Subject: Servo motor for our feed-axis drive packages

Hello,

We supply axis drives to machine builders, who bolt them into machine tools and handling machines. We need a three-phase AC servo motor with resolver feedback and a terminal box, about 3,000 a year. It competes in the middle of the market: price counts, but so does a long life.

Ratings: 13 N m at standstill, 45 N m peak, 3,000 rpm and 3.1 kW. Our amplifier has a 560 V link and gives up to 330 V, 10 A continuous and 40 A peak. It reads a two-pole resolver (7 V, 10 kHz) and a contact that opens when the winding is too hot. The axis must creep smoothly at a few rpm.

The machine side is fixed: 142 mm square flange, 130 j6 spigot 3.5 mm high, four 12 mm holes on a 165 mm circle for M10. The shaft end is plain, 24 k6 x 50, with an M8 centre thread and its shoulder level with the flange face. It carries 900 N radially at mid-length and 300 N axially. Bearings should last 10,000 h at 3,000 rpm under that load.

Behind the flange face there is 310 mm, cable exits included. On the terminal side we have 145 mm from the shaft centre; the other three sides must stay within the flange's square. One fitter lifts it, so 20 kg at most.

It works at up to 40 °C in oil mist and splash, without a fan. We want IP65 for the body and IP64 at the shaft. Our cable sets bring Pg21 and Pg9 glands and are wired on site. A failed resolver must be replaceable with the motor still on the machine. No holding brake is needed.

We expect a motor maker with its own winding, machining and assembly, and the usual outside foundries, press shops, moulders, extruders, sheet-metal firms and magnet and bearing suppliers.

Regards

**Design reasoning**

**What the shaft and the amplifier ask for**

Two things set the size: 13 N m without a fan, and 900 N hanging on the shaft end.

I start with the bearings. The load acts 25 mm ahead of the flange. With the front bearing centred 23 mm behind it and the rear one at 218 mm, the front bearing carries 900 × 243/195 = 1.12 kN. With 300 N axial and 100 N from the preload spring, the equivalent load is about 1.4 kN. A 6206 (19.5 kN) lasts (19.5/1.4)³ = 2,700 million turns, or 15,000 h at 3,000 rpm. A 6205 (14 kN) gives about 5,600 h and fails the brief. So the shaft steps from 24 mm to a 30 mm journal. The rear bearing carries only about 220 N, and a 6004 (9.4 kN) is ample.

The shaft is C45. Its worst section is the 24 mm shoulder, where 22.5 N m of bending gives 17 MPa and the 45 N m peak another 17 MPa in shear: 33 MPa combined. Even a notch factor of 3 makes that only 100 MPa, against about 250 MPa that C45 endures in rotating bending.

**Torque, and the jerk at low speed**

I choose six poles and 18 slots, with nine coils that each span three slots. Tooth coils on nine slots would have shorter heads, but their winding factor is 0.87 against 1, so the 45 N m peak would need 15% more ampere-turns. The brief leaves length to spare, so I spend it on the longer heads.

The stator is 110 mm long with a 78 mm bore. I estimate 0.7 T in the gap when hot, which gives a fundamental flux of about 2.4 mWb a pole. With 36 turns a coil and three coils in series, a phase gives 4.44 × 50 Hz × 108 × 2.4 mWb × 0.96 = 55 V at 1,000 rpm, or 95 V between lines. That is 285 V at 3,000 rpm, under the 330 V available. It also means about 1.56 N m per ampere: 8.3 A at standstill and 29 A at the peak, or about 33 A once I allow for saturation. A 90 mm stack at the same current would give only 10.6 N m.

Six poles over 18 slots cog strongly, so something must be skewed by one slot. Skewing the stator would twist every slot, liner and wedge. I skew the rotor instead, in five packs of sheets, each turned 4° against the last. Three kinds of sheet do it, two of them used either way up, and one die makes all three. Thirty neodymium segments, 3 mm thick, are glued between nibs on the sheets. A 0.3 mm glass bandage keeps a loose chip out of the air gap, which is 0.7 mm over the bandage. The sheets are tight on the shaft, so that reversals don't hammer the key.

**A body that grips the stator and sheds heat**

A cast one-piece body loses here. Over 208 mm, even 1° of draft is 3.6 mm a side to turn away. I use a sawn 6063 extrusion, which brings the fins and the four corner screw ports with it, closed by two cast shields. The front shield takes shaft load and flange in one piece; it is gravity die cast in A356. The rear shield, its cover, the terminal box and the lid are pressure die cast in A380.

The stator is shrunk in. Its sheets are 132.18 to 132.29 mm for a 132 mm bore, so the fit is 0.16 to 0.31 mm tight. At 200 °C the housing grows by 0.55 mm and slips over. At 115 °C the aluminium has outgrown the steel by 11.4 × 10⁻⁶ × 132 × 95 = 0.14 mm, which leaves about 0.02 mm at the loosest limits. Across the 4.5 mm wall that is still some 0.6 MPa, and 0.6 × π × 132 × 110 × 0.15 × 66 mm gives about 270 N m against 45. The shrink stretches the front register, so that is finished afterwards, true to the stator's bore.

The front bearing is the fixed one, clamped by a retainer plate that four screws draw from the flange recess. The rear one floats in a 42.02 mm seat against a wave spring, because the aluminium body outgrows the shaft by about 0.17 mm between the bearings when both are 75 K warmer.

**Getting cables in and keeping splash out**

The entries face the flange. The box's entry wall stands 164 mm behind the flange face, so glands and cables lie over the housing and add nothing behind. A wall in the box parts power from signals. Each phase ends on an M4 brass stud, with the winding's lug between nuts, so no contact pressure passes through the phenolic board. The earth screw is tapped into the housing through bare, machined seats. Three thermal switches in series, one on each phase, open at 145 °C.

O-rings seal both registers and the rear cover; flat gaskets seal box and lid. At the shaft I weighed a lip seal. It would rub at 4.7 m/s without oil, so I leave a plain gap of 0.35 mm round the shaft. That compromise can't stay, as it lets dust in.

The resolver sits in a pocket at the tail, under the rear cover. A key clocks its rotor to the poles, a locknut holds it, and three clamps hold its stator.

**Order of assembly**

The sheets are welded, lined, wound, laced and impregnated, then dropped into the hot housing. The box is wired while the rear end is open. The rotor is built up and balanced, and takes its bearings and the front shield. A dowel in the retainer finds its hole 1 mm before the bearing meets its seat, which lines the hidden threads up with their screws. The rotor then goes into the stator from the front. The shield's M6 screws sit behind the 12 mm mounting holes and are tightened through them. Rear shield, resolver and cover follow. For the electrical zero, 8 A of direct current holds the rotor while the resolver's stator is turned and clamped.

**Check against the brief**

- **Continuous current:** met by calculation, at 8.3 A against 10 A.
- **Speed:** to be tested. The 285 V is the hot motor's own voltage; cold magnets add up to a tenth, which leaves little of the 330 V for the winding's drop under load. If that is too little, the coils must lose a turn or two.
- **Peak torque:** to be tested. I estimate about 33 A against 40 A, but saturation decides it, and so does the speed up to which the voltage can drive that current.
- **13 N m and 3.1 kW without a fan:** to be tested. The copper loses 3 × 8.3² × 0.69 Ω = 143 W at standstill. The housing's plain outline is 0.11 m², which at 12 W/m²K needs more than 100 K, so the fins and the machine's flange must take their share. Before release a heat balance must show that they keep the housing under 115 °C; if not, the stack must grow into the 30 mm to spare.
- **Smooth creeping:** to be tested; the skew is there for it.
- **Resolver and hot-winding contact:** met, with a two-pole resolver for 7 V and 10 kHz, and switches that open at 145 °C, under the winding's 155 °C.
- **Flange, spigot and shaft end:** met, with 142 mm square, 130 j6 × 3.5, four 12 mm holes on 165 mm, and 24 k6 × 50 with M8. One limit: only 31 mm lies between the flange's back and the heads of the shield screws, so long M10 screws won't go in. Studs with nuts suit it better; the buyer must be asked whether the machines can take them.
- **Bearing life:** met for fatigue, at about 15,000 h by calculation. How long the bearings' grease lasts in a hot motor is to be tested, and may call for a high-temperature grease.
- **Room:** met behind the flange face, with 280 mm, and on the terminal side, with 130 mm to the lid's screw heads. The other sides are level with the flange's square, so paint and the nameplate's adhesive stand about 0.1 mm proud: a small miss. The nameplate must move to the side of the terminal box, and the fins, the corners and the rear shield must draw in by the paint and the extruder's tolerance. The wall itself stays, as it is only 2.5 mm thick round the front register.
- **Mass:** about 17 kg estimated against 20, so met.
- **IP65 body:** to be tested. The weak places are the lid gasket round its screws, where only about 1 mm of it is backed by the box, and the long sides of the box gasket, where the housing backs about 4 of its 6 mm. If they leak, the box's columns and the housing's flat band must widen under them.
- **IP64 at the shaft:** missed on dust, since the gap is open; splash is to be tested. A PTFE lip seal that can run dry must close the gap, on a hardened and ground band of the shaft; its room in the hub, its wear and its drag have to be worked out.
- **Pg21 and Pg9 entries:** met for the threads. Their centres are only 27.5 mm apart, so the glands' hexagons come close together and need a trial fit.
- **Resolver change on the machine:** met, as all of it comes out rearward once the cover is off, but the zero must be set again with direct current, and the axis must be free to turn for that.
- **Price:** not costed. Whether 3,000 a year carry the dies has to be worked out; the two largest machined pieces start near their final shape.

One more trade-off: no pin backs up the shrink fit. At the loosest limits it lets go when the housing passes about 125 °C, so the thermal switches must stay connected. A stator that turns would tear its live leads, so a pin through the housing into the stack must hold it. It belongs under the terminal box, where no splash reaches its hole, and must end short of the slots.

I haven't put the pin, the shaft seal or the slimmer outline into the model below. All three hold up its release, the outline because the extrusion die is cut from it. The model also still has the nameplate in its old place.

design.py (build123d, millimetres) builds the pieces and their assembly, and ends with product, the parts list, where each made piece names the folder of its shop programs. Part 1 of 2:

FILE: design.py
"""Three-phase AC servo motor, 142 mm flange, six poles, with resolver and terminal box."""
from math import cos, degrees, radians, sin, sqrt, tan

from build123d import *


# Stations (..._AT) are measured rearward from the flange face. In the motor's own frame Z runs
# rearward along the shaft, X toward the terminal box and Y up.

# Outline, shared by flange, housing and shields
FRAME = 142
HALF = FRAME / 2
CORNER_D = 186
BOLT_CIRCLE = 165                   # FF165; the shields' screws lie behind the mounting holes
HOUSING_AT, REAR_AT = 58, 266

# Front shield
FLANGE_T, MOUNT_HOLE = 12, 12       # for M10
SPIGOT_D, SPIGOT_H = 130, 3.5       # FF165, j6
NECK_FLAT, EAR_AT = 56, 51
NECK_DIAGONAL = (HALF + NECK_FLAT / 2) / sqrt(2)
RECESS_D, RECESS_AT = 120, 10.5
HUB_D, HUB_AT, HUB_CONE_AT, HUB_FOOT_D = 48, 3, 5, 62
RIBS, RIB_T, RIB_AT, RIB_BLEND = 6, 3, 4, 1.5
RETAINER_CIRCLE, BOSS_D, BOSS_AT, HEAD_SEAT_D, HEAD_SEAT_AT = 78, 13, 7.5, 10, 9
WALL = 4                            # of the large castings
DRAFT, RIB_DRAFT = 2, 4
SHAFT_GAP_D = 30.6                  # gap seal round the shaft
FRONT_REGISTER_D, FRONT_CAVITY_D, REGISTER_L = 136, 129, 9
SEAT_SHOULDER_D, SEAT_BOSS_D = 55, 72
CIRCLIP_ROOM = [(20, 8), (SEAT_SHOULDER_D / 2 - 0.1, 13.5), (SEAT_SHOULDER_D / 2, 15)]      # (radius, station)
FIT = 0.02                          # mean play of a register, JS7/h7, taken off the spigot
CORD, GROOVE_W, GROOVE_DEPTH, GROOVE_AT = 2, 2.7, 1.5, 2.6      # O-rings on the registers, squeezed 25%
FRONT_RING, REAR_RING, COVER_RING = 130, 125, 94                # their free bores: each is stretched 1.5 to 2.5% and hugs its groove
M3_CLEAR, M4_CLEAR, M5_CLEAR, M6_CLEAR = 3.4, 4.5, 5.5, 6.6

# Housing profile
TUBE_D = 141
MIDDLE_BAND, FIN_T, FIN_PITCH = 36, 5.3, 10.3       # the bottom and far faces repeat the top
BOX_BAND, THIN_FIN_AT, THIN_FIN_T = 63, 43, 2
GROOVE_FLOOR, SLOPE_FROM, SLOPE_TO = 62.5, 50, 58.5
PORT_D, PORT_THREAD = 5, 20                         # extruded screw ports, tapped M6
REAR_REGISTER_D = 131
COUNTERBORE_L = REGISTER_L + 0.5
LEAD_IN_L, LEAD_IN_ANGLE = 2.4, 20                  # the mouths are 0.75 wider than the O-rings

# Stator
SHEET, SHEETS, STACK_AT = 0.5, 220, 74
STACK = SHEET * SHEETS
STACK_END = STACK_AT + STACK
STATOR_D, STATOR_BORE = 132, 78
SHRINK = 0.2        # the housing goes on at 200 C, and still grips in service at 115 C
SLOTS, TOOTH, SLOT_MOUTH, SLOT_FRONT, SLOT_CENTRE = 18, 6.4, 3, 40, 52
SLOT_PITCH = 360 / SLOTS
SLOT_R = SLOT_CENTRE * sin(radians(SLOT_PITCH / 2)) - TOOTH / 2
SEAM_R, SEAMS, SEAM_TURN = 1.5, 6, 30
LINER_T, LINER_CUFF = 0.3, 3
WEDGE_T, WEDGE_R, WEDGE_LAP = 0.5, 0.5, 5           # a U-shaped cap, whose legs lap the liner's on the inside
STAGGER = 0.15                      # room round the liner for the sheets' offsets in the stack
LINER_L = STACK + 2 * LINER_CUFF
COILS, COIL_SPAN = 9, 3 * SLOT_PITCH
BUNDLE_T, BUNDLE_W, TAPE_T = 9, 13.5, 0.25          # a head is pressed oval, thin radially and 65% wire, and taped against the other phases and the frame
FIRST_SLOT = -20
# Control points of a coil's head (degrees, radius, height): it leaves outside its neighbour and returns inside the next
HEAD = [(0, SLOT_CENTRE, 0), (0, SLOT_CENTRE, 10), (-2, 63, 16), (38, 77, 27), (32, 37, 29), (63, 42, 12),
        (COIL_SPAN, SLOT_CENTRE, 10), (COIL_SPAN, SLOT_CENTRE, 0)]
HEAD_AT, HEAD_SECTIONS = STACK_END + LINER_CUFF, 16
LACING_CENTRE, LACING_SIZE, LACING_R, LACING_D = (51.2, 15.2), (20.1, 18.9), 5.5, 1       # round two neighbouring heads, at (radius, height)
SWITCH_D, SWITCH_H, SWITCH_COILS, LINK_H = 9, 4, (2, 3, 4), 36      # a thermal switch in each phase

# Rotor
POLES, CORE_D, CORE_BORE = 6, 70, 33.95       # tight on the shaft, so that reversals don't hammer the key
MAGNET_T, MAGNET_ARC, MAGNET_RINGS, MAGNET_PLAY = 3, 50, 5, 0.5
PACK_L, SKEW_STEP = STACK / MAGNET_RINGS, SLOT_PITCH / MAGNET_RINGS         # five packs, skewed by one slot against cogging
MAGNET_L = PACK_L - MAGNET_PLAY
NIB_W, NIB_H, NIB_R = 5.8, 0.8, 0.25            # nibs on the sheets place each magnet within 0.15
BALANCE_D, BALANCE_R, BALANCE_TURN = 2, 26, 150     # two holes in the sheets make up for the voids round the key
ROTOR_D = CORE_D + 2 * MAGNET_T
BANDAGE_T = 0.3
PLATE_T, PLATE_LAND, PLATE_SLOPE, PLATE_L, RIM_D, RIM_BORE, PLATE_BORE = 8, 2, 4, 15, 73.4, 67, 33.94
RING_L, RING_LIP, RING_SEAT_L = 8, 1.5, 3
RING_SEAT_D, RING_D = RIM_D - 0.1, ROTOR_D + 2 * BANDAGE_T
RING_BORE = RING_SEAT_D + 2 * BANDAGE_T
RODS, ROD_CIRCLE, ROD_TURN, ROD_HOLE, ROD_L = 3, 54, 60, 4.3, 136
KEY_W, KEY_H, KEY_L, KEY_DEPTH, KEYWAY_TOP = 10, 8, 100, 5, 20.3        # DIN 6885 A

# Bearings (bore, outside, width, ball)
FRONT_BEARING, FRONT_BEARING_AT = (30, 62, 16, 9.5), 15     # 6206-2Z/C3
REAR_BEARING, REAR_BEARING_AT = (20, 42, 12, 6.35), 212      # 6004-2Z/C3
COLLAR_AT = FRONT_BEARING_AT + FRONT_BEARING[2]
PILOT_D, PILOT_L = FRONT_BEARING[1] + 0.1, 3        # the retainer slips over the outer ring, and bears on its face only
RETAINER_AT = COLLAR_AT - PILOT_L
SEAT_END = RETAINER_AT - 0.3        # the retainer stands clear of the shield, so that it clamps the ring
REAR_SEAT_D = REAR_BEARING[1] + 0.02        # G6: the rear bearing floats
RETAINER_D, RETAINER_BORE, RETAINER_T = 94, 54, 8
DOWEL_D, DOWEL_L, DOWEL_HOLE, DOWEL_HOLE_L = 4, 22, 4.2, 14.5       # it finds its hole in the shield before the bearing meets its seat
DOWEL_SEAT_D = DOWEL_D - 0.02       # reamed undersize in the retainer: the m6 dowel is tight at both limits
DOWEL_XY = (0, RETAINER_CIRCLE / 2)
CIRCLIP_T, CIRCLIP_GROOVE_D, CIRCLIP_GROOVE_W = 1.5, 28.6, 1.6      # DIN 471, 30
WAVE_D, WAVE_BORE, WAVE_T, WAVE_ROOM, WAVES = 41, 34, 0.5, 2, 3

# Resolver, size 21
RESOLVER_D, RESOLVER_L, RESOLVER_BORE, RESOLVER_ROTOR_D, RESOLVER_END = 52.4, 31.8, 17, 33, 263
RESOLVER_AT = RESOLVER_END - RESOLVER_L
RESOLVER_PLAY = 0.07                # its stator turns in the pocket for phasing
CLAMP_CIRCLE, CLAMP_L, CLAMP_W, CLAMP_T, CLAMP_R, CLAMP_TURN = 60, 13, 11, 2.5, 2, 60
RELIEF_D, RELIEF = 66, 0.5          # under the clamps' screws: the toe bears on the resolver, the heel on the ledge
LOCKNUT_D, LOCKNUT_NOSE_D, LOCKNUT_L = 25, 21, 9
TAIL_KEY_W, TAIL_KEY_L, TAIL_KEY_DEPTH, TAIL_KEYWAY_TOP = 3, 12, 1.8, 9.9       # DIN 6885 A; in line with the rotor's key, it clocks the resolver to the poles
TAIL_KEY_AT = RESOLVER_AT + 12
SOCKET_R, SOCKET_TURN, CUTOUT, CUTOUT_R = 38, 20, (8, 12), 2       # the resolver's socket snaps into the rear shield
SOCKET_L, SOCKET_TOP, PLUG, PLUG_DEPTH, PLUG_HEAD, BARB = 15, 3, (5.4, 7), 7, 3, 0.5

# Shaft
END_D, END_L, END_CHAMFER = 24, 50, 1                       # IEC 60072, k6
END_THREAD, END_THREAD_L, END_DRILL, END_DRILL_L = 8, 20, 6.8, 26      # DIN 332 D M8
CENTRE_D, CENTRE_BORE, CENTRE_BORE_L = 12.2, 8.4, 6
LAND_D = 29.9
K6 = 0.01
COLLAR_D, CORE_SEAT_D, CORE_SEAT_END, NECK_D = 38, 34, 196, 25
SPACER_D, TAIL_THREAD, TAIL_RELIEF_D, TAIL_RELIEF_L, TAIL_END = 19.8, 15, 13.4, 2, 273       # M15 x 1
RESOLVER_SEAT_D, TAIL_CENTRE_D = RESOLVER_BORE - 0.02, 4
COLLAR_END = STACK_AT - PLATE_T
TAIL_AT = RESOLVER_END - 1
KEY_AT = STACK_AT + STACK / 2

# Rear shield and cover
REAR_T, WELL_D, CUP_D, REAR_HUB_D, REAR_HUB_LEAD, WEB_BORE = 5, 92, 61, 51, 2, 34
LEDGE, POCKET_FLOOR = RESOLVER_END - REAR_AT, RESOLVER_AT - REAR_AT         # from the face that meets the housing
NOSE, SEAT_FLOOR = REAR_BEARING_AT - REAR_HUB_LEAD - REAR_AT, REAR_BEARING_AT + REAR_BEARING[2] + WAVE_ROOM - REAR_AT
CLAMP_BOSS_D, CLAMP_BOSS_L, CLAMP_THREAD, CLAMP_DRILL_L = 9, 14, 9, 11
COVER_CIRCLE, COVER_BOSS_D, COVER_BOSS_L, COVER_THREAD, COVER_DRILL_L = 111, 8, 15, 9.5, 11.5
COVER_D, COVER_T, COVER_WALL, COVER_CROWN, COVER_LIP = 121, 4, 2.5, 7, 2
COVER_GROOVE_D, COVER_GROOVE_W, COVER_GROOVE_DEPTH = 95.4, 2.8, 1.55

# Terminal box: in its own frame X points to the flange, Y up, Z away from the housing
BOX_AT, BOX_L, BOX_W, BOX_H, BOX_R = 215, 102, 67, 45.5, 3
BOX_RIM_W, BOX_RIM_H, BOX_DRAFT = 69, 5, 1
POCKET_L, POCKET_W, POCKET_DRAFT = 93, 61, 1.5
LID_SCREWS, COLUMN_R, LID_THREAD, LID_DRILL_L = (91, 58), 4.5, 11.5, 14
ENTRY_H, ENTRY_DEPTH, ENTRY_CHAMFER = 24.5, 12, 0.6
ENTRY_STOCK = 1                     # the entry wall is milled square to its threads, so that the glands seat flat
ENTRIES = [(-11.5, 28.3, 1.588), (16, 15.2, 1.411)]   # place, thread, pitch: DIN 40430 Pg21 and Pg9
GASKET_T, GASKET_GAP, GASKET_W = 2, 1.6, 6
PAD_D = 6.5                         # pads bridge the gaskets' gaps: the screws clamp bare, machined metal
SPOT_D, SPOT_DEPTH, PAD_STOCK = 8, 0.2, 0.4         # spot faces under the pads and the box screws
PAD_H = GASKET_GAP + SPOT_DEPTH
LID_H, LID_FOOT, LID_WALL, LID_NOTCH = 9.5, 5, 2.5, 5.5
PARTITION_Y, PARTITION_T = 5.5, 2                                   # a wall between the entries parts power from signals
BOX_SCREWS = [(x, y) for x in (28, -40) for y in (-19, 19)]
POST_D, POST_H, POST_SPAN = 7, 4, 50
TERMINALS_X, BOARD_Y, STRIP_Y = -6, -19, 22
EARTH_XY, EARTH_POST_D, EARTH_TOP = (27, -5.5), 11, 5.5             # the earth screw passes its post and is tapped into the housing
WINDOW_XY, WINDOW_L, WINDOW_W, LEAD_PITCH = (-16, -4), 24, 8, 8     # passage of the phase leads
SIGNAL_XY, SIGNAL_HOLE = (-20, 15), 13                              # passage of the signal cores
GROMMET_HOLE, GROMMET_BORE, GROMMET_D, GROMMET_LIP = 9, 6, 12, 1.5
BOARD_W, BOARD_H, BOARD_EAR, BARRIER_T, BARRIER_H = 16, 11, 4, 2.5, 17
STUD_PITCH, STUD_POCKET, STUD_L = 16, 7, 20
WAYS, WAY_PITCH, STRIP_W, STRIP_H = 10, 3.81, 9, 16
LUG_T, LUG_L, LUG_BARREL = 0.8, 12, 4
PHASE_LEAD_D, LINK_D, CORE_LEAD_D = 2, 1.8, 1
POST_TOP = WALL + POST_H

# Limits of the fits (under, over), from the size as drawn
SPIGOT_LIMITS = [-0.011, 0.014]     # j6
END_LIMITS = [-0.008, 0.005]        # k6
JOURNAL_LIMITS = [-0.008, 0.001]    # k5
REAR_SEAT_LIMITS = [-0.011, 0.005]  # G6
STATOR_LIMITS = [-0.02, 0.09]       # the smallest stack is still tight in the hot housing
CORE_LIMITS = [-0.045, 0.025]       # the widest rotor sheet is still tight on the shaft

# Labels
NAMEPLATE_L, NAMEPLATE_W, NAMEPLATE_T, NAMEPLATE_R, NAMEPLATE_AT = 78, 26, 0.5, 2, 99
LABEL_L, LABEL_W, LABEL_T, LABEL_AT = 29, 46, 0.2, 30.5

# Standard fasteners: head diameter, head height, key size
CAP_HEADS = {3: (5.5, 3, 2.5), 4: (7, 4, 3), 5: (8.5, 5, 4), 6: (10, 6, 5)}
NUT_AF, NUT_H, HEX_HEAD_H, WASHER_T = 7, 3.2, 2.8, 0.8
LOCK_WASHERS = {3: (3.1, 6.2, 0.8), 4: (4.1, 7.6, 0.9), 6: (6.1, 11.8, 1.6)}           # DIN 127


def slope(length, angle=DRAFT):
    return length * tan(radians(angle))


def polar(radius, angle, z=0):
    return Vector(radius * cos(radians(angle)), radius * sin(radians(angle)), z)


def half_section(*points, rounded=()):
    """A half section in (radius, z), to be revolved about Z; rounded: (point's number, radius)."""
    with BuildSketch(Plane.XZ) as section:
        with BuildLine():
            Polyline(*points, close=True)
        make_face()
        for number, radius in rounded:
            fillet(section.vertices().sort_by_distance(points[number])[0], radius)
    return section.sketch


def frame_outline():
    with BuildSketch() as outline:
        Rectangle(FRAME, FRAME)
        Circle(CORNER_D / 2, mode=Mode.INTERSECT)
    return outline.sketch


def corners(circle):
    return PolarLocations(circle / 2, 4, 45)


# ---------------------------------------------------------------- front shield

def rib(length, crest, foot):
    """A drafted rib along +X, between the stations of its crest and its foot."""
    spread = RIB_T / 2 + slope(abs(foot - crest), RIB_DRAFT)
    with BuildPart() as bar:
        with BuildSketch(Plane.YZ):
            Polygon((-RIB_T / 2, crest), (RIB_T / 2, crest), (spread, foot), (-spread, foot), align=None)
        extrude(amount=length, dir=(1, 0, 0))
    return bar.part


def rib_roots(part, crest):
    """The edges where the flanks of the ribs with that crest meet the casting."""
    on_crest = lambda edge: all(abs(v.Z - crest) < 0.01 for v in edge.vertices())
    flanks = [face for face in part.faces().filter_by(GeomType.PLANE) if 0.01 < abs(face.normal_at().Z) < 0.1 and any(map(on_crest, face.edges()))]
    return [edge for face in flanks for edge in face.edges() if not on_crest(edge)]


def front_shield_body():
    """The shield without its bore and holes."""
    floor = RECESS_AT + WALL
    register_r, end = (FRONT_REGISTER_D - FIT) / 2, HOUSING_AT + REGISTER_L
    groove, root_r = HOUSING_AT + GROOVE_AT, FRONT_REGISTER_D / 2 - GROOVE_DEPTH
    with BuildPart() as shield:
        extrude(frame_outline(), HOUSING_AT)
        # corner reliefs behind the flange leave an octagonal neck
        with Locations((0, 0, FLANGE_T)), PolarLocations(NECK_DIAGONAL, 4, 45):
            Box(HALF, FRAME, EAR_AT - FLANGE_T, align=(Align.MIN, Align.CENTER, Align.MIN), mode=Mode.SUBTRACT)
        # spigot in front, register with its O-ring groove behind
        revolve(half_section((0, 0), (SPIGOT_D / 2, 0), (SPIGOT_D / 2, 0.5 - SPIGOT_H),
                             (SPIGOT_D / 2 - 0.5, -SPIGOT_H), (0, -SPIGOT_H)), Axis.Z)
        revolve(half_section((0, HOUSING_AT), (register_r, HOUSING_AT), (register_r, groove), (root_r, groove),
                             (root_r, groove + GROOVE_W), (register_r, groove + GROOVE_W), (register_r, end - 0.6),
                             (register_r - 0.6, end), (0, end)), Axis.Z)
        # flange recess round the hub
        revolve(half_section((0, -SPIGOT_H), (RECESS_D / 2, -SPIGOT_H),
                             (RECESS_D / 2 - slope(RECESS_AT + SPIGOT_H, RIB_DRAFT), RECESS_AT),
                             (HUB_FOOT_D / 2, RECESS_AT), (HUB_D / 2 + 0.2, HUB_CONE_AT), (HUB_D / 2, HUB_AT), (0, HUB_AT),
                             rounded=[(2, 2), (3, 2), (5, 0.6)]), Axis.Z, mode=Mode.SUBTRACT)
        # six ribs from the hub to the spigot, blended into the recess, and the bosses of the retainer screws
        with PolarLocations(HUB_D / 2 - 1, RIBS, 90):
            add(rib((RECESS_D - HUB_D) / 2 + 2, RIB_AT, RECESS_AT + 1))
        fillet(rib_roots(shield.part, RIB_AT), RIB_BLEND)
        with BuildSketch(Plane.XY.offset(BOSS_AT)), corners(RETAINER_CIRCLE):
            Circle(BOSS_D / 2)
        extrude(amount=RECESS_AT + 1 - BOSS_AT, taper=-RIB_DRAFT)
        # room for the winding head, round the bearing boss
        revolve(half_section((0, end), (FRONT_CAVITY_D / 2, end), (FRONT_CAVITY_D / 2 - slope(end - floor, 1.5), floor),
                             (SEAT_BOSS_D / 2 + slope(SEAT_END - floor, 3), floor), (SEAT_BOSS_D / 2, SEAT_END),
                             (0, SEAT_END), rounded=[(2, 2), (3, 2)]), Axis.Z, mode=Mode.SUBTRACT)
        with corners(SEAT_BOSS_D - 2):
            add(rib((FRONT_CAVITY_D - SEAT_BOSS_D) / 2 + 1, SEAT_END - 3, floor - 1))
        fillet(rib_roots(shield.part, SEAT_END - 3), RIB_BLEND)
        with BuildSketch(Plane.XY.offset(SEAT_END)), Locations(*corners(RETAINER_CIRCLE), DOWEL_XY):
            Circle((BOSS_D - 1) / 2)
        extrude(amount=floor - 1 - SEAT_END, taper=-3)
    return shield.part


def make_front_shield():
    """Origin: middle of the flange face."""
    seat_r = FRONT_BEARING[1] / 2
    with BuildPart() as shield:
        add(front_shield_body())
        # the shaft's gap; room for the circlip and bearing seat
        revolve(half_section((0, HUB_AT), (SHAFT_GAP_D / 2, HUB_AT), (SHAFT_GAP_D / 2, CIRCLIP_ROOM[0][1]), *CIRCLIP_ROOM,
                             (seat_r, FRONT_BEARING_AT), (seat_r, SEAT_END - 0.5), (seat_r + 0.5, SEAT_END),
                             (0, SEAT_END)), Axis.Z, mode=Mode.SUBTRACT)
        with BuildSketch(), corners(BOLT_CIRCLE):
            Circle(MOUNT_HOLE / 2)
        extrude(amount=FLANGE_T, mode=Mode.SUBTRACT)
        with BuildSketch(Plane.XY.offset(EAR_AT)), corners(BOLT_CIRCLE):
            Circle(M6_CLEAR / 2)
        extrude(amount=HOUSING_AT - EAR_AT, mode=Mode.SUBTRACT)
        with Locations(Plane.XY.offset(BOSS_AT).rotated((180, 0, 0))), corners(RETAINER_CIRCLE):
            CounterBoreHole(M5_CLEAR / 2, HEAD_SEAT_D / 2, HEAD_SEAT_AT - BOSS_AT, SEAT_END)
        # blind hole for the retainer's dowel
        with Locations((*DOWEL_XY, SEAT_END)):
            CounterSinkHole(DOWEL_HOLE / 2, DOWEL_HOLE / 2 + 0.6, DOWEL_HOLE_L, 90)
    return shield.part


# ---------------------------------------------------------------- housing

def housing_profile(bore):
    """The extruded section: three finned faces, and a flat band for the box on +X."""
    def corner_groove(start):
        return [(GROOVE_FLOOR, start), (GROOVE_FLOOR, SLOPE_FROM), (HALF, SLOPE_TO), (HALF, start)]

    fins = [MIDDLE_BAND / 2 + k * FIN_PITCH for k in range(3)]
    with BuildSketch() as grooves:
        with BuildSketch(mode=Mode.PRIVATE) as finned:
            with Locations((HALF, 0)):
                Rectangle(HALF / 2, MIDDLE_BAND)
            with Locations(*[(HALF, side * (fin + (FIN_T + FIN_PITCH) / 2)) for fin in fins[:2] for side in (1, -1)]):
                Rectangle(HALF / 2, FIN_PITCH - FIN_T)
            Circle(TUBE_D / 2, mode=Mode.SUBTRACT)
            with BuildLine():
                Polyline(corner_groove(fins[2] + FIN_T), close=True)
            make_face()
            mirror(about=Plane.XZ)
        for angle in (90, 180, 270):
            add(finned.sketch.rotate(Axis.Z, angle))
        with BuildSketch(mode=Mode.PRIVATE) as banded:
            with BuildLine():
                Polyline(corner_groove(THIN_FIN_AT + THIN_FIN_T), close=True)
            make_face()
            with Locations((GROOVE_FLOOR + 0.5, BOX_BAND / 2)):
                RectangleRounded(HALF / 2, THIN_FIN_AT - BOX_BAND / 2, 4, align=Align.MIN)
            mirror(about=Plane.XZ)
        add(banded.sketch)
    with BuildSketch() as profile:
        add(frame_outline())
        add(grooves.sketch, mode=Mode.SUBTRACT)
        blended = lambda v: abs(v.X - GROOVE_FLOOR - 2.5) < 2.1 and abs(v.Y) < THIN_FIN_AT + 0.1
        fillet([v for v in profile.vertices() if not blended(v)], 0.6)
        Circle(bore / 2, mode=Mode.SUBTRACT)
        with corners(BOLT_CIRCLE):
            Circle(PORT_D / 2, mode=Mode.SUBTRACT)
    return profile.sketch


def box_face(height, start=0):
    """The box's own frame at that distance from the axis, in a piece whose origin is at station start."""
    return Plane(origin=(height, 0, BOX_AT - start), x_dir=(0, 0, -1), z_dir=(1, 0, 0))


def make_housing():
    """Origin: middle of the front end."""
    length, shoulder = REAR_AT - HOUSING_AT, STACK_END - HOUSING_AT
    front_r, stator_r, rear_r = FRONT_REGISTER_D / 2, STATOR_D / 2, REAR_REGISTER_D / 2
    flare = slope(LEAD_IN_L, LEAD_IN_ANGLE)
    with BuildPart() as housing:
        extrude(housing_profile(REAR_REGISTER_D), length)
        # front register and stator seat, with lead-ins
        revolve(half_section((0, 0), (front_r + flare, 0), (front_r, LEAD_IN_L), (front_r, COUNTERBORE_L), (stator_r + 0.5, COUNTERBORE_L),
                             (stator_r, COUNTERBORE_L + 1), (stator_r, shoulder), (rear_r, shoulder), (rear_r, length - LEAD_IN_L),
                             (rear_r + flare, length), (0, length)), Axis.Z, mode=Mode.SUBTRACT)
        with BuildSketch(Plane.XY, Plane.XY.offset(length - PORT_THREAD)), corners(BOLT_CIRCLE):
            Circle(6 / 2)
        extrude(amount=PORT_THREAD, mode=Mode.SUBTRACT)
        # lead passages, M4 holes and their bare spot faces under the box
        with BuildSketch(box_face(HALF, HOUSING_AT)):
            with Locations(WINDOW_XY):
                SlotOverall(WINDOW_L, WINDOW_W)
            with Locations(SIGNAL_XY):
                Circle(SIGNAL_HOLE / 2)
            with Locations(*BOX_SCREWS, EARTH_XY):
                Circle(4 / 2)
        extrude(amount=-HALF / 4, mode=Mode.SUBTRACT)
        with BuildSketch(box_face(HALF, HOUSING_AT)), Locations(*BOX_SCREWS, EARTH_XY):
            Circle(SPOT_D / 2)
        extrude(amount=-SPOT_DEPTH, mode=Mode.SUBTRACT)
    return housing.part


# ---------------------------------------------------------------- rear shield and cover

def rear_shield_body():
    """The shield without its bore and holes."""
    register_r, inner_r = (REAR_REGISTER_D - FIT) / 2, REAR_REGISTER_D / 2 - WALL
    root_r, well_r, under = REAR_REGISTER_D / 2 - GROOVE_DEPTH, WELL_D / 2, LEDGE - WALL
    with BuildPart() as shield:
        extrude(frame_outline(), REAR_T, taper=DRAFT)
        revolve(half_section((register_r, 0), (register_r, -GROOVE_AT), (root_r, -GROOVE_AT), (root_r, -GROOVE_AT - GROOVE_W),
                             (register_r, -GROOVE_AT - GROOVE_W), (register_r, 0.6 - REGISTER_L), (register_r - 0.6, -REGISTER_L),
                             (inner_r, -REGISTER_L), (inner_r - 0.5, 0)), Axis.Z)
        # the cup that carries bearing and resolver
        revolve(half_section((0, 0), (well_r + WALL + 0.5, 0), (well_r + WALL, under), (CUP_D / 2 + slope(under - SEAT_FLOOR, 1.5), under),
                             (CUP_D / 2, SEAT_FLOOR), (REAR_HUB_D / 2 + slope(SEAT_FLOOR - NOSE), SEAT_FLOOR - 3), (REAR_HUB_D / 2, NOSE), (0, NOSE),
                             rounded=[(2, 2), (3, 1), (4, 2), (5, 2)]), Axis.Z)
        with BuildSketch(Plane.XY.offset(REAR_T - COVER_BOSS_L)), corners(COVER_CIRCLE):
            SlotOverall(COVER_BOSS_D + 6, COVER_BOSS_D)
        extrude(amount=COVER_BOSS_L - 1, taper=-3)
        floors = shield.faces().filter_by(Plane.XY).filter_by_position(Axis.Z, -0.1, 0.1).sort_by(SortBy.AREA)[:4]
        fillet(floors.edges(), 1)
        with BuildSketch(Plane.XY.offset(LEDGE - CLAMP_BOSS_L)), PolarLocations(CLAMP_CIRCLE / 2, 3, CLAMP_TURN):
            Circle(CLAMP_BOSS_D / 2)
        extrude(amount=CLAMP_BOSS_L - 1, taper=-RIB_DRAFT)
        # four ribs stiffen the cup
        for angle in (45, 135, 225, 315):
            for z, length, thickness in ((under + 1, well_r + WALL - CUP_D / 2, RIB_T + 1), (POCKET_FLOOR + 4, 1, RIB_T - 1)):
                with BuildSketch(Plane.XY.offset(z).rotated((0, 0, angle))), Locations((CUP_D / 2 - 2, 0)):
                    Rectangle(length, thickness, align=(Align.MIN, Align.CENTER))
            loft()
    return shield.part


def make_rear_shield():
    """Origin: middle of the face that meets the housing."""
    well_r, seat_r, pocket_r = WELL_D / 2, REAR_SEAT_D / 2, (RESOLVER_D + RESOLVER_PLAY) / 2
    with BuildPart() as shield:
        add(rear_shield_body())
        # well, resolver pocket and bearing seat
        revolve(half_section((0, REAR_T), (well_r, REAR_T), (well_r, LEDGE), (RELIEF_D / 2, LEDGE), (RELIEF_D / 2, LEDGE - RELIEF),
                             (pocket_r + 0.5, LEDGE - RELIEF), (pocket_r, LEDGE - RELIEF - 0.5),
                             (pocket_r, POCKET_FLOOR), (WEB_BORE / 2, POCKET_FLOOR), (WEB_BORE / 2, SEAT_FLOOR), (seat_r, SEAT_FLOOR),
                             (seat_r, NOSE + 0.5), (seat_r + 0.5, NOSE), (0, NOSE)), Axis.Z, mode=Mode.SUBTRACT)
        with Locations((0, 0, REAR_T)):
            with corners(BOLT_CIRCLE):
                Hole(M6_CLEAR / 2, REAR_T)
            with corners(COVER_CIRCLE):
                Hole(4 / 2, COVER_THREAD)
                Hole(3.3 / 2, COVER_DRILL_L)
        with Locations((0, 0, LEDGE)):
            with PolarLocations(CLAMP_CIRCLE / 2, 3, CLAMP_TURN):
                Hole(3 / 2, CLAMP_THREAD)
                Hole(2.5 / 2, CLAMP_DRILL_L)
        with BuildSketch(Plane.XY.offset(LEDGE)), PolarLocations(SOCKET_R, 1, SOCKET_TURN):
            RectangleRounded(*CUTOUT, CUTOUT_R)
        extrude(amount=-WALL, mode=Mode.SUBTRACT)
    return shield.part


def make_rear_cover():
    """Origin: middle of the sealing face."""
    lip_r, groove_r = WELL_D / 2 - 0.2, COVER_GROOVE_D / 2
    inside = COVER_CROWN - COVER_WALL
    with BuildPart() as cover:
        revolve(half_section((0, inside), (lip_r - COVER_WALL - 0.6, inside), (lip_r - COVER_WALL, -COVER_LIP), (lip_r - 0.2, -COVER_LIP),
                             (lip_r, 0), (groove_r - 0.1, 0), (groove_r + 0.1, COVER_GROOVE_DEPTH),
                             (groove_r + COVER_GROOVE_W - 0.1, COVER_GROOVE_DEPTH), (groove_r + COVER_GROOVE_W + 0.1, 0),
                             (COVER_D / 2, 0), (COVER_D / 2 - 0.2, COVER_T), (lip_r + 2, COVER_T), (lip_r - 1, COVER_CROWN), (0, COVER_CROWN),
                             rounded=[(1, 1.5), (10, 0.8), (11, 1.5), (12, 2)]), Axis.Z)
        with BuildSketch(), corners(COVER_CIRCLE):
            Circle(M4_CLEAR / 2)
        extrude(amount=COVER_T, taper=-3, mode=Mode.SUBTRACT)
    return cover.part


def make_bearing_retainer():
    """Origin: middle of the face toward the shield. Its recess centres it on the bearing's outer ring."""
    with BuildPart() as retainer:
        revolve(half_section((PILOT_D / 2 + 0.3, 0), (RETAINER_D / 2, 0), (RETAINER_D / 2, RETAINER_T), (RETAINER_BORE / 2, RETAINER_T),
                             (RETAINER_BORE / 2, PILOT_L), (PILOT_D / 2, PILOT_L), (PILOT_D / 2, 0.3)), Axis.Z)
        with corners(RETAINER_CIRCLE):
            Hole(5 / 2)
        with Locations(DOWEL_XY):
            Hole(DOWEL_SEAT_D / 2)
    return retainer.part


def make_resolver_clamp():
    with BuildPart() as clamp:
        with BuildSketch():
            RectangleRounded(CLAMP_L, CLAMP_W, CLAMP_R)
            Circle(M3_CLEAR / 2, mode=Mode.SUBTRACT)
        extrude(amount=CLAMP_T)
    return clamp.part


# ---------------------------------------------------------------- stator

def slot_shape(inset, front):
    """A round-bottomed slot on +X between parallel teeth, made smaller by inset and cut off at x = front."""
    radius, flank = SLOT_R - inset, SLOT_PITCH / 2
    touch = Vector(SLOT_CENTRE, 0) + polar(radius, 90 + flank)
    mouth = touch.Y - slope(touch.X - front, flank)
    with BuildSketch() as slot:
        with BuildLine():
            Polyline((touch.X, -touch.Y), (front, -mouth), (front, mouth), (touch.X, touch.Y))
            ThreePointArc((touch.X, touch.Y), (SLOT_CENTRE + radius, 0), (touch.X, -touch.Y))
        make_face()
    return slot.sketch


def make_stator_lamination():
    with BuildPart() as lamination:
        with BuildSketch():
            Circle((STATOR_D + SHRINK) / 2)
            Circle(STATOR_BORE / 2, mode=Mode.SUBTRACT)
            with PolarLocations(0, SLOTS):
                add(slot_shape(0, SLOT_FRONT), mode=Mode.SUBTRACT)
            with PolarLocations(STATOR_BORE / 2, SLOTS):
                Rectangle(4, SLOT_MOUTH, mode=Mode.SUBTRACT)
            # grooves for the weld seams that hold the stack
            with PolarLocations(STATOR_D / 2, SEAMS, SEAM_TURN):
                Circle(SEAM_R, mode=Mode.SUBTRACT)
        extrude(amount=SHEET)
    return lamination.part


def make_slot_liner():
    """Origin: on the motor's axis, at its front end."""
    with BuildPart() as liner:
        with BuildSketch():
            add(slot_shape(STAGGER, SLOT_FRONT + STAGGER))
            add(slot_shape(STAGGER + LINER_T, SLOT_FRONT), mode=Mode.SUBTRACT)
        extrude(amount=LINER_L)
    return liner.part


def wedge_face(depth):
    """The slot within the wedge's outer face (depth 0) or its inner one (depth WEDGE_T)."""
    with BuildSketch() as room:
        add(slot_shape(STAGGER + LINER_T + depth, SLOT_FRONT + depth))
        fillet(room.vertices().group_by(Axis.X)[0], WEDGE_R + WEDGE_T - depth)
    return room.sketch


def make_slot_wedge():
    """It shuts the slot and laps both legs of the liner. Origin as the liner's."""
    with BuildPart() as wedge:
        with BuildSketch():
            add(wedge_face(0))
            add(wedge_face(WEDGE_T), mode=Mode.SUBTRACT)
            Rectangle(2 * (SLOT_FRONT + WEDGE_LAP), STATOR_D, mode=Mode.INTERSECT)
        extrude(amount=LINER_L)
    return wedge.part


def head_path():
    return Edge.make_bezier(*[polar(r, angle, h) for angle, r, h in HEAD])


def head_section(along):
    """The plane across a head, that far along it; its X points away from the motor's axis."""
    point, way = head_path() @ along, head_path() % along
    outward = Vector(point.X, point.Y)
    return Plane(origin=point, x_dir=outward - way * outward.dot(way), z_dir=way)


def coil_head(cover=0):
    with BuildPart() as head:
        for k in range(HEAD_SECTIONS + 1):
            with BuildSketch(head_section(k / HEAD_SECTIONS)):
                Ellipse(BUNDLE_T / 2 + cover, BUNDLE_W / 2 + cover)
        loft()
    return head.part


def head_places():
    """The front and the rear head, in the coil's frame."""
    return [Rot(Z=COIL_SPAN) * Rot(X=180), Pos(Z=LINER_L)]


def make_coil():
    """Two legs, three slots apart, and two heads. Origin as the liner's."""
    with BuildPart() as coil:
        with BuildSketch(), PolarLocations(0, 2, 0, 2 * COIL_SPAN):
            add(slot_shape(STAGGER + LINER_T, SLOT_FRONT + WEDGE_LAP))
            add(wedge_face(WEDGE_T))
        extrude(amount=LINER_L)
        with Locations(*head_places()):
            add(coil_head())
    return coil.part


def make_head_tape():
    """Half lapped round a head, from cuff to cuff: two wraps lie between any two phases, one toward the frame."""
    with BuildPart() as tape:
        add(coil_head(TAPE_T))
        add(coil_head(), mode=Mode.SUBTRACT)
    return tape.part


def make_lacing():
    """One turn of cord round two heads. Origin: on the motor's axis, where the heads begin."""
    with BuildSketch(Plane.XZ) as loop, Locations(LACING_CENTRE):
        RectangleRounded(*LACING_SIZE, LACING_R)
    path = loop.sketch.wire()
    with BuildPart() as lacing:
        with BuildSketch(Plane(origin=path @ 0, z_dir=path % 0)):
            Circle(LACING_D / 2)
        sweep(path=path)
    return lacing.part


def make_thermal_switch():
    """Origin: middle of the face that lies on the winding."""
    with BuildPart() as switch:
        Cylinder(SWITCH_D / 2, SWITCH_H, align=(Align.CENTER, Align.CENTER, Align.MIN))
        fillet(switch.edges().group_by(Axis.Z)[-1], 1.2)
    return switch.part



def shaft_profile():
    """(radius, station) along the outside, from the drive end."""
    end_r, seat_r, rear_r = END_D / 2 + K6 / 2, (FRONT_BEARING[0] + K6) / 2, (REAR_BEARING[0] + K6) / 2
    groove, rear_end = FRONT_BEARING_AT - CIRCLIP_GROOVE_W, REAR_BEARING_AT + REAR_BEARING[2]
    tail_r, fit_r = TAIL_THREAD / 2, RESOLVER_SEAT_D / 2
    return [(end_r - END_CHAMFER, -END_L), (end_r, END_CHAMFER - END_L), (end_r, 0), (LAND_D / 2 - 0.5, 0), (LAND_D / 2, 0.5),
            (LAND_D / 2, groove), (CIRCLIP_GROOVE_D / 2, groove), (CIRCLIP_GROOVE_D / 2, FRONT_BEARING_AT), (seat_r, FRONT_BEARING_AT),
            (seat_r, COLLAR_AT), (COLLAR_D / 2 - 0.5, COLLAR_AT), (COLLAR_D / 2, COLLAR_AT + 0.5), (COLLAR_D / 2, COLLAR_END),
            (CORE_SEAT_D / 2, COLLAR_END), (CORE_SEAT_D / 2, CORE_SEAT_END - 2), (CORE_SEAT_D / 2 - 0.6, CORE_SEAT_END),
            (NECK_D / 2, CORE_SEAT_END), (NECK_D / 2, REAR_BEARING_AT), (rear_r, REAR_BEARING_AT), (rear_r, rear_end),
            (SPACER_D / 2, rear_end + 1), (SPACER_D / 2, RESOLVER_AT), (fit_r, RESOLVER_AT), (fit_r, TAIL_AT - 0.5), (fit_r - 0.5, TAIL_AT),
            (TAIL_RELIEF_D / 2, TAIL_AT), (TAIL_RELIEF_D / 2, TAIL_AT + TAIL_RELIEF_L), (tail_r, TAIL_AT + TAIL_RELIEF_L),
            (tail_r, TAIL_END - 0.8), (tail_r - 0.8, TAIL_END)]


def make_shaft():
    """Origin: the shoulder, level with the flange face."""
    cone = (CENTRE_D - CENTRE_BORE) / 2 / tan(radians(30))
    with BuildPart() as shaft:
        revolve(half_section((0, -END_L), *shaft_profile(), (0, TAIL_END)), Axis.Z)
        # tapped centre, to draw a hub on
        revolve(half_section(*[(r, z - END_L) for r, z in [
            (0, 0), (CENTRE_D / 2, 0), (CENTRE_BORE / 2, cone), (CENTRE_BORE / 2, CENTRE_BORE_L), (END_THREAD / 2, CENTRE_BORE_L + 0.1),
            (END_THREAD / 2, END_THREAD_L), (END_DRILL / 2, END_THREAD_L), (END_DRILL / 2, END_DRILL_L),
            (0, END_DRILL_L + slope(END_DRILL / 2, 20))]]), Axis.Z, mode=Mode.SUBTRACT)
        # plain centre in the tail
        revolve(half_section((0, TAIL_END), (TAIL_CENTRE_D / 2, TAIL_END), (0, TAIL_END - slope(TAIL_CENTRE_D / 2, 60))), Axis.Z, mode=Mode.SUBTRACT)
        # keyways for the rotor sheets and the resolver
        for d, station, length, width, depth in ((CORE_SEAT_D, KEY_AT, KEY_L, KEY_W, KEY_DEPTH),
                                                 (RESOLVER_SEAT_D, TAIL_KEY_AT, TAIL_KEY_L, TAIL_KEY_W, TAIL_KEY_DEPTH)):
            with BuildSketch(Plane(origin=(d / 2, 0, station), x_dir=(0, 0, 1), z_dir=(1, 0, 0))):
                SlotOverall(length, width)
            extrude(amount=-depth, mode=Mode.SUBTRACT)
    return shaft.part


def rod_places():
    return PolarLocations(ROD_CIRCLE / 2, RODS, ROD_TURN)


def balance_places():
    return [polar(BALANCE_R, side * BALANCE_TURN) for side in (1, -1)]


def rotor_sheet(skew):
    """A sheet whose first pole stands skew degrees from the keyway; turned over, it gives the opposite skew."""
    with BuildPart() as lamination:
        with BuildSketch() as sheet:
            Circle(CORE_D / 2)
            with PolarLocations(CORE_D / 2, POLES, skew + 180 / POLES):
                Rectangle(2 * NIB_H, NIB_W)
            fillet([v for v in sheet.vertices() if abs(v.Y) > 0.01], NIB_R)
            Circle(CORE_BORE / 2, mode=Mode.SUBTRACT)
            RectangleRounded(KEYWAY_TOP, KEY_W + 0.04, 0.3, align=(Align.MIN, Align.CENTER), mode=Mode.SUBTRACT)
            with rod_places():
                Circle(ROD_HOLE / 2, mode=Mode.SUBTRACT)
            with Locations(*balance_places()):
                Circle(BALANCE_D / 2, mode=Mode.SUBTRACT)
        extrude(amount=SHEET)
    return lamination.part


def make_rotor_lamination():
    """The middle pack."""
    return rotor_sheet(0)


def make_inner_skew_lamination():
    """The two packs beside it."""
    return rotor_sheet(SKEW_STEP)


def make_outer_skew_lamination():
    """The two end packs."""
    return rotor_sheet(2 * SKEW_STEP)


def make_rotor_end_plate():
    """Origin: the face on the stack. Its rim carries the bandage's edge; its open web, between the nuts, is drilled at balancing."""
    with BuildPart() as plate:
        revolve(half_section((PLATE_BORE / 2 + 0.6, 0), (ROTOR_D / 2, 0), (ROTOR_D / 2, PLATE_LAND), (RIM_D / 2, PLATE_LAND + PLATE_SLOPE),
                             (RIM_D / 2, PLATE_L), (RIM_BORE / 2, PLATE_L), (RIM_BORE / 2, PLATE_T), (PLATE_BORE / 2 + 0.6, PLATE_T),
                             (PLATE_BORE / 2, PLATE_T - 0.6), (PLATE_BORE / 2, 0.6)), Axis.Z)
        with Locations((0, 0, PLATE_T)), rod_places():
            Hole(ROD_HOLE / 2, PLATE_T)
    return plate.part


def make_magnet():
    with BuildPart() as magnet:
        with BuildSketch(Plane.XZ.rotated((0, 0, -MAGNET_ARC / 2))), Locations((CORE_D / 2, 0)):
            Rectangle(MAGNET_T, MAGNET_L, align=Align.MIN)
        revolve(axis=Axis.Z, revolution_arc=MAGNET_ARC)
    return magnet.part


def make_bandage():
    """Origin: middle of the stack."""
    half = [(ROTOR_D / 2, STACK / 2 + PLATE_LAND), (RIM_D / 2, STACK / 2 + PLATE_LAND + PLATE_SLOPE), (RIM_D / 2, STACK / 2 + PLATE_L - RING_SEAT_L - 1)]
    inside = [(r, -z) for r, z in reversed(half)] + half
    with BuildPart() as bandage:
        revolve(half_section(*inside, *[(r + BANDAGE_T, z) for r, z in reversed(inside)]), Axis.Z)
    return bandage.part


def make_bandage_ring():
    """Shrunk onto the plate's rim, and over the bandage's edge. Origin: the inner face of its lip."""
    with BuildPart() as ring:
        revolve(half_section((RIM_BORE / 2, 0), (RING_SEAT_D / 2, 0), (RING_SEAT_D / 2, -RING_SEAT_L), (RING_BORE / 2, -RING_SEAT_L - 0.6),
                             (RING_BORE / 2, 0.8 - RING_L), (RING_BORE / 2 + 0.3, -RING_L),
                             (RING_D / 2, -RING_L), (RING_D / 2, RING_LIP - 0.5), (RING_D / 2 - 0.5, RING_LIP), (RIM_BORE / 2, RING_LIP)), Axis.Z)
    return ring.part


def make_key(width, height, length):
    with BuildPart() as key:
        with BuildSketch():
            SlotOverall(length, width)
        extrude(amount=height)
        chamfer(key.edges().filter_by(Plane.XY), height / 20)
    return key.part


# ---------------------------------------------------------------- bearings and resolver

def make_ring(bore, outside, width, edge=0.5):
    with BuildPart() as ring:
        with BuildSketch():
            Circle(outside / 2)
            Circle(bore / 2, mode=Mode.SUBTRACT)
        extrude(amount=width)
        if edge:
            chamfer(ring.edges().filter_by(GeomType.CIRCLE), edge)
    return ring.part


def make_inner_ring(bore, outside, width, ball):
    pitch_r = (bore + outside) / 4
    with BuildPart() as ring:
        add(make_ring(bore, 2 * pitch_r - 0.6 * ball, width))
        with Locations((0, 0, width / 2)):
            Torus(pitch_r, ball / 2 + 0.02, mode=Mode.SUBTRACT)
    return ring.part


def make_outer_ring(bore, outside, width, ball):
    pitch_r = (bore + outside) / 4
    with BuildPart() as ring:
        add(make_ring(2 * pitch_r + 0.6 * ball, outside, width))
        with Locations((0, 0, width / 2)):
            Torus(pitch_r, ball / 2)
        with BuildSketch(Plane.XY.offset(0.6), Plane.XY.offset(width - 1.2)):
            Circle(pitch_r + 0.4 * ball)
            Circle(pitch_r - 0.3 * ball + 0.2, mode=Mode.SUBTRACT)
        extrude(amount=0.6)
    return ring.part


def make_circlip():
    with BuildPart() as clip:
        with BuildSketch():
            with Locations((-0.8, 0)):
                Circle(CIRCLIP_GROOVE_D / 2 + 2.7)
            with Locations(*[polar(CIRCLIP_GROOVE_D / 2 + 2.4, a) for a in (-13, 13)]):
                Circle(2.6)
                Circle(1, mode=Mode.SUBTRACT)
            Circle(CIRCLIP_GROOVE_D / 2, mode=Mode.SUBTRACT)
            Rectangle(FRONT_BEARING[0], 2.4, align=(Align.MIN, Align.CENTER), mode=Mode.SUBTRACT)
        extrude(amount=CIRCLIP_T)
    return clip.part


def make_wave_spring():
    swing = (WAVE_ROOM + 0.2 - WAVE_T) / 2
    rims = [Edge.make_spline([polar(d / 2, a, swing * (1 + cos(radians(WAVES * a))) - 0.1) for a in range(0, 360, 10)], periodic=True)
            for d in (WAVE_BORE, WAVE_D)]
    with BuildPart() as spring:
        add(Solid.extrude(Face.make_surface_from_curves(*rims), (0, 0, WAVE_T)))
    return spring.part


def make_resolver_stator():
    gap_r = RESOLVER_ROTOR_D / 2 + 0.3
    with BuildPart() as stator:
        revolve(half_section((RESOLVER_D / 2 - 0.5, 0), (RESOLVER_D / 2, 0.5), (RESOLVER_D / 2, RESOLVER_L), (23, RESOLVER_L), (23, RESOLVER_L - 2),
                             (gap_r + 1, RESOLVER_L - 2), (gap_r + 1, 24), (gap_r, 24), (gap_r, 2), (23, 2), (23, 0)), Axis.Z)
    return stator.part


def make_resolver_rotor():
    rotor_r = RESOLVER_ROTOR_D / 2
    with BuildPart() as rotor:
        revolve(half_section((RESOLVER_BORE / 2 + 0.3, 0), (12, 0), (12, 2), (rotor_r, 2), (rotor_r, 11), (rotor_r - 2, 11), (rotor_r - 2, 17), (rotor_r, 17),
                             (rotor_r, 24), (rotor_r - 2, 24), (rotor_r - 2, RESOLVER_L - 2), (12, RESOLVER_L - 2), (12, RESOLVER_L),
                             (RESOLVER_BORE / 2, RESOLVER_L), (RESOLVER_BORE / 2, 0.3)), Axis.Z)
        Box(TAIL_KEYWAY_TOP, TAIL_KEY_W + 0.02, RESOLVER_L, align=(Align.MIN, Align.CENTER, Align.MIN), mode=Mode.SUBTRACT)
    return rotor.part

def plug_outline(play=0):
    """One corner is cut off, so that the plug goes in one way only."""
    with BuildSketch() as outline:
        Rectangle(PLUG[0] + 2 * play, PLUG[1] + 2 * play)
        chamfer(outline.vertices().sort_by_distance((*PLUG, 0))[0], 1)
    return outline.sketch


def make_resolver_socket():
    """Origin: middle of its cut-out, on the shield's ledge. A flange lies under the ledge, and two barbs catch over it."""
    width, length = CUTOUT[0] - 0.2, CUTOUT[1] - 0.2
    with BuildPart() as socket:
        with BuildSketch(Plane.XY.offset(SOCKET_TOP)):
            RectangleRounded(width, length, CUTOUT_R)
        extrude(amount=-SOCKET_L)
        with BuildSketch(Plane.XY.offset(-WALL)):
            RectangleRounded(width + 1, length + 3, 1)
        extrude(amount=-1.2)
        with BuildSketch(Plane.YZ):
            Polygon((-CUTOUT[1] / 2 - BARB, 0), (CUTOUT[1] / 2 + BARB, 0), (length / 2, SOCKET_TOP), (-length / 2, SOCKET_TOP), align=None)
        extrude(amount=1.5, both=True)
        # slits behind the barbs, the plug's mouth, and a window for its latch
        with Locations((0, 0, -WALL)), GridLocations(0, length - 2.4, 1, 2):
            Box(width, 0.8, WALL + SOCKET_TOP, align=(Align.CENTER, Align.CENTER, Align.MIN), mode=Mode.SUBTRACT)
        with BuildSketch(Plane.XY.offset(SOCKET_TOP)):
            add(plug_outline(0.1))
        extrude(amount=-PLUG_DEPTH, mode=Mode.SUBTRACT)
        Box(width / 2, 3, SOCKET_TOP - 1, align=(Align.MAX, Align.CENTER, Align.MIN), mode=Mode.SUBTRACT)
    return socket.part


def make_resolver_plug():
    """Origin as the socket's."""
    with BuildPart() as plug:
        with BuildSketch(Plane.XY.offset(SOCKET_TOP)):
            add(plug_outline())
        extrude(amount=-PLUG_DEPTH)
        with BuildSketch(Plane.XY.offset(SOCKET_TOP)):
            RectangleRounded(PLUG[0] + 1, PLUG[1] + 1, 0.5)
        extrude(amount=PLUG_HEAD)
        with BuildSketch(Plane.XZ):
            Polygon((-PLUG[0] / 2, 0.2), (-PLUG[0] / 2, SOCKET_TOP - 1), (-PLUG[0] / 2 - BARB, SOCKET_TOP - 1), align=None)
        extrude(amount=1.3, both=True)
    return plug.part


def make_locknut():
    """KMK 2: a grub screw in its rim presses a locking insert onto the thread."""
    with BuildPart() as nut:
        revolve(half_section((TAIL_THREAD / 2, 0), (LOCKNUT_NOSE_D / 2, 0), (LOCKNUT_D / 2, 1.2), (LOCKNUT_D / 2, LOCKNUT_L),
                             (TAIL_THREAD / 2, LOCKNUT_L)), Axis.Z)
        with PolarLocations(LOCKNUT_D / 2, 4, 45):
            Box(4, 4, 2 * LOCKNUT_L, mode=Mode.SUBTRACT)
        with BuildSketch(Plane.YZ.offset(LOCKNUT_D / 2)), Locations((0, LOCKNUT_L - 3.5)):
            RegularPolygon(2.5 / 2, 6, major_radius=False)
        extrude(amount=-2, mode=Mode.SUBTRACT)
    return nut.part


# ---------------------------------------------------------------- terminal box

def notched(length, width, radius, blend):
    """A rectangle whose corners give way to the lid's screws, by radius round each."""
    with BuildSketch() as shape:
        Rectangle(length, width)
        with lid_screw_places():
            Circle(radius, mode=Mode.SUBTRACT)
        fillet(shape.vertices(), blend)
    return shape.sketch


def lid_screw_places():
    return GridLocations(*LID_SCREWS, 2, 2)


def post_places():
    return [(TERMINALS_X + side * POST_SPAN / 2, y) for y in (BOARD_Y, STRIP_Y) for side in (1, -1)]


def compartments():
    """The inside at the rim: power behind the large entry, signals behind the small one."""
    with BuildSketch() as rooms:
        Rectangle(POCKET_L, POCKET_W)
        with lid_screw_places():
            Circle(COLUMN_R, mode=Mode.SUBTRACT)
        with Locations((0, PARTITION_Y)):
            Rectangle(POCKET_L, PARTITION_T, mode=Mode.SUBTRACT)
        fillet(rooms.vertices(), 2.5)
    return rooms.sketch


def terminal_box_body():
    """The box as cast, with stock on the entry wall, the pads and the earth post."""
    with BuildPart() as box:
        for width, height, draft in ((BOX_W, BOX_RIM_H - BOX_H, BOX_DRAFT), (BOX_RIM_W, BOX_RIM_H, 2 * BOX_DRAFT)):
            with BuildSketch(Plane.XY.offset(BOX_H - BOX_RIM_H)), Locations((ENTRY_STOCK / 2, 0)):
                RectangleRounded(BOX_L + ENTRY_STOCK, width, BOX_R)
            extrude(amount=height, taper=draft)
        # the inside, with a column in each corner, and posts for board, strip and earth screw
        floors = lambda: box.faces().filter_by(Plane.XY).filter_by_position(Axis.Z, WALL - 0.1, WALL + 0.1)
        with BuildSketch(Plane.XY.offset(BOX_H)):
            add(compartments())
        extrude(amount=WALL - BOX_H, taper=POCKET_DRAFT, mode=Mode.SUBTRACT)
        fillet(floors().edges(), 1)
        for places, d, top in ((post_places(), POST_D, POST_TOP), ([EARTH_XY], EARTH_POST_D, EARTH_TOP + PAD_STOCK)):
            with BuildSketch(Plane.XY.offset(top)), Locations(*places):
                Circle(d / 2)
            extrude(amount=WALL - 1 - top, taper=-5)
        fillet([edge for floor in floors() for wire in floor.inner_wires() for edge in wire.edges()], 1)
        for places, level, height in ((Locations(*BOX_SCREWS, EARTH_XY), 0, -PAD_H - PAD_STOCK), (lid_screw_places(), BOX_H, GASKET_GAP + PAD_STOCK)):
            with BuildSketch(Plane.XY.offset(level)), Locations(*places):
                Circle(PAD_D / 2)
            extrude(amount=height, taper=3)
    return box.part


def make_terminal_box():
    """Origin: middle of its base."""
    with BuildPart() as box:
        add(terminal_box_body())
        # the entry wall and the pads are faced
        with Locations((BOX_L / 2, 0, -PAD_H)):
            Box(2 * BOX_L, 2 * BOX_W, PAD_H + BOX_H + GASKET_GAP, align=(Align.MAX, Align.CENTER, Align.MIN), mode=Mode.INTERSECT)
        # bare seats of the earth screw and the box screws
        for places, d, level in (([EARTH_XY], EARTH_POST_D + 1, EARTH_TOP), (BOX_SCREWS, SPOT_D, WALL - SPOT_DEPTH)):
            with BuildSketch(Plane.XY.offset(level)), Locations(*places):
                Circle(d / 2)
            extrude(amount=POST_H, mode=Mode.SUBTRACT)
        # lead passages and screw holes in the floor
        with BuildSketch(Plane.XY.offset(-PAD_H)):
            with Locations(WINDOW_XY):
                SlotOverall(WINDOW_L, WINDOW_W)
            with Locations(SIGNAL_XY):
                Circle(GROMMET_HOLE / 2)
            with Locations(*BOX_SCREWS, EARTH_XY):
                Circle(M4_CLEAR / 2)
            with Locations(*post_places()):
                Circle(3 / 2)
        extrude(amount=POST_TOP + PAD_H, mode=Mode.SUBTRACT)
        with Locations((0, 0, BOX_H + GASKET_GAP)), lid_screw_places():
            Hole(4 / 2, LID_THREAD)
            Hole(3.3 / 2, LID_DRILL_L)
        # tapped cable entries, with chamfered mouths, in the wall that faces the flange
        for y, thread, _ in ENTRIES:
            with Locations(Plane.YZ.offset(BOX_L / 2)), Locations((y, ENTRY_H)):
                CounterSinkHole(thread / 2, thread / 2 + ENTRY_CHAMFER, ENTRY_DEPTH, 90)
    return box.part


def make_box_lid():
    """Origin: middle of the sealing face."""
    with BuildPart() as lid:
        with BuildSketch():
            RectangleRounded(BOX_L, BOX_RIM_W, BOX_R)
        extrude(amount=LID_FOOT, taper=DRAFT)
        with BuildSketch(Plane.XY.offset(LID_FOOT)):
            Rectangle(BOX_L - 0.6, BOX_RIM_W - 0.6)
            with GridLocations(LID_SCREWS[0] + 2 * LID_NOTCH, LID_SCREWS[1] + 2 * LID_NOTCH, 2, 2):
                RectangleRounded(4 * LID_NOTCH, 4 * LID_NOTCH, LID_NOTCH, mode=Mode.SUBTRACT)
            fillet([v for v in vertices() if abs(v.X) > BOX_L / 2 - 1 or abs(v.Y) > BOX_RIM_W / 2 - 1], 1.5)
        extrude(amount=LID_H - LID_FOOT, taper=3)
        fillet(lid.edges().group_by(Axis.Z)[-1], 0.8)
        # hollow underneath
        extrude(notched(POCKET_L + 2, POCKET_W, LID_NOTCH + LID_WALL + 0.5, 2), LID_H - LID_WALL, taper=RIB_DRAFT, mode=Mode.SUBTRACT)
        fillet(lid.faces().filter_by(Plane.XY).sort_by(Axis.Z)[-2].edges(), 1)
        with BuildSketch(), lid_screw_places():
            Circle(M4_CLEAR / 2)
        extrude(amount=LID_FOOT, taper=-3, mode=Mode.SUBTRACT)
    return lid.part


def make_lid_gasket():
    with BuildPart() as gasket:
        with BuildSketch():
            RectangleRounded(BOX_L, BOX_RIM_W, BOX_R)
            add(notched(POCKET_L, POCKET_W, COLUMN_R + 1.5, 1.5), mode=Mode.SUBTRACT)
            with lid_screw_places():
                Circle(PAD_D / 2 + 0.2, mode=Mode.SUBTRACT)
        extrude(amount=GASKET_T)
    return gasket.part


def make_box_gasket():
    """A narrow frame round all holes in the floor, which four M4 screws can squeeze."""
    shrink = 2 * slope(BOX_H - BOX_RIM_H, BOX_DRAFT)
    with BuildPart() as gasket:
        with BuildSketch():
            RectangleRounded(BOX_L - shrink, BOX_W - shrink, BOX_R)
            RectangleRounded(BOX_L - shrink - 2 * GASKET_W, BOX_W - shrink - 2 * GASKET_W, BOX_R, mode=Mode.SUBTRACT)
        extrude(amount=GASKET_T)
    return gasket.part


def stud_places():
    return GridLocations(0, STUD_PITCH, 1, 3)


def make_terminal_board():
    """Origin: middle of its underside. Three studs, parted by barriers that stand above them; their heads are captive below."""
    with BuildPart() as board:
        with BuildSketch():
            RectangleRounded(BOARD_W, POST_SPAN - POST_D, 1.5)
        extrude(amount=BOARD_H, taper=1)
        with BuildSketch():
            SlotOverall(POST_SPAN + POST_D, POST_D + 1, rotation=90)
        extrude(amount=BOARD_EAR, taper=2)
        with BuildSketch(Plane.XY.offset(BOARD_H)), GridLocations(0, STUD_PITCH, 1, 2):
            RectangleRounded(BOARD_W - 2, BARRIER_T, 0.8)
        extrude(amount=BARRIER_H, taper=1)
        with BuildSketch(Plane.XY.offset(STUD_POCKET)), stud_places():
            RegularPolygon(NUT_AF / 2 + 0.05, 6, major_radius=False)
        extrude(amount=-STUD_POCKET, taper=-1, mode=Mode.SUBTRACT)
        with BuildSketch(Plane.XY.offset(BOARD_H)), stud_places():
            Circle(4.2 / 2)
        extrude(amount=-BOARD_H, taper=-1, mode=Mode.SUBTRACT)
        with BuildSketch(Plane.XY.offset(BOARD_EAR)), GridLocations(0, POST_SPAN, 1, 2):
            Circle(M3_CLEAR / 2)
        extrude(amount=-BOARD_EAR, taper=-1, mode=Mode.SUBTRACT)
    return board.part


def make_lead_grommet():
    """Origin: under its flange. It lines the window through box and housing."""
    with BuildPart() as grommet:
        with BuildSketch():
            SlotOverall(WINDOW_L + 4, WINDOW_W + 4)
        extrude(amount=2)
        with BuildSketch():
            SlotOverall(WINDOW_L + 0.3, WINDOW_W + 0.3)
        extrude(amount=-11)
        chamfer(grommet.edges().group_by(Axis.Z)[0], 0.8)
        with GridLocations(LEAD_PITCH, 0, 3, 1):
            Hole(PHASE_LEAD_D / 2 + 0.1)
    return grommet.part


def make_grommet():
    with BuildPart() as grommet:
        revolve(half_section((GROMMET_BORE / 2, -GROMMET_LIP), (GROMMET_D / 2 - 1, -GROMMET_LIP), (GROMMET_D / 2, 0), (GROMMET_HOLE / 2, 0),
                             (GROMMET_HOLE / 2, WALL), (GROMMET_D / 2, WALL), (GROMMET_D / 2 - 1, WALL + GROMMET_LIP),
                             (GROMMET_BORE / 2, WALL + GROMMET_LIP)), Axis.Z)
    return grommet.part
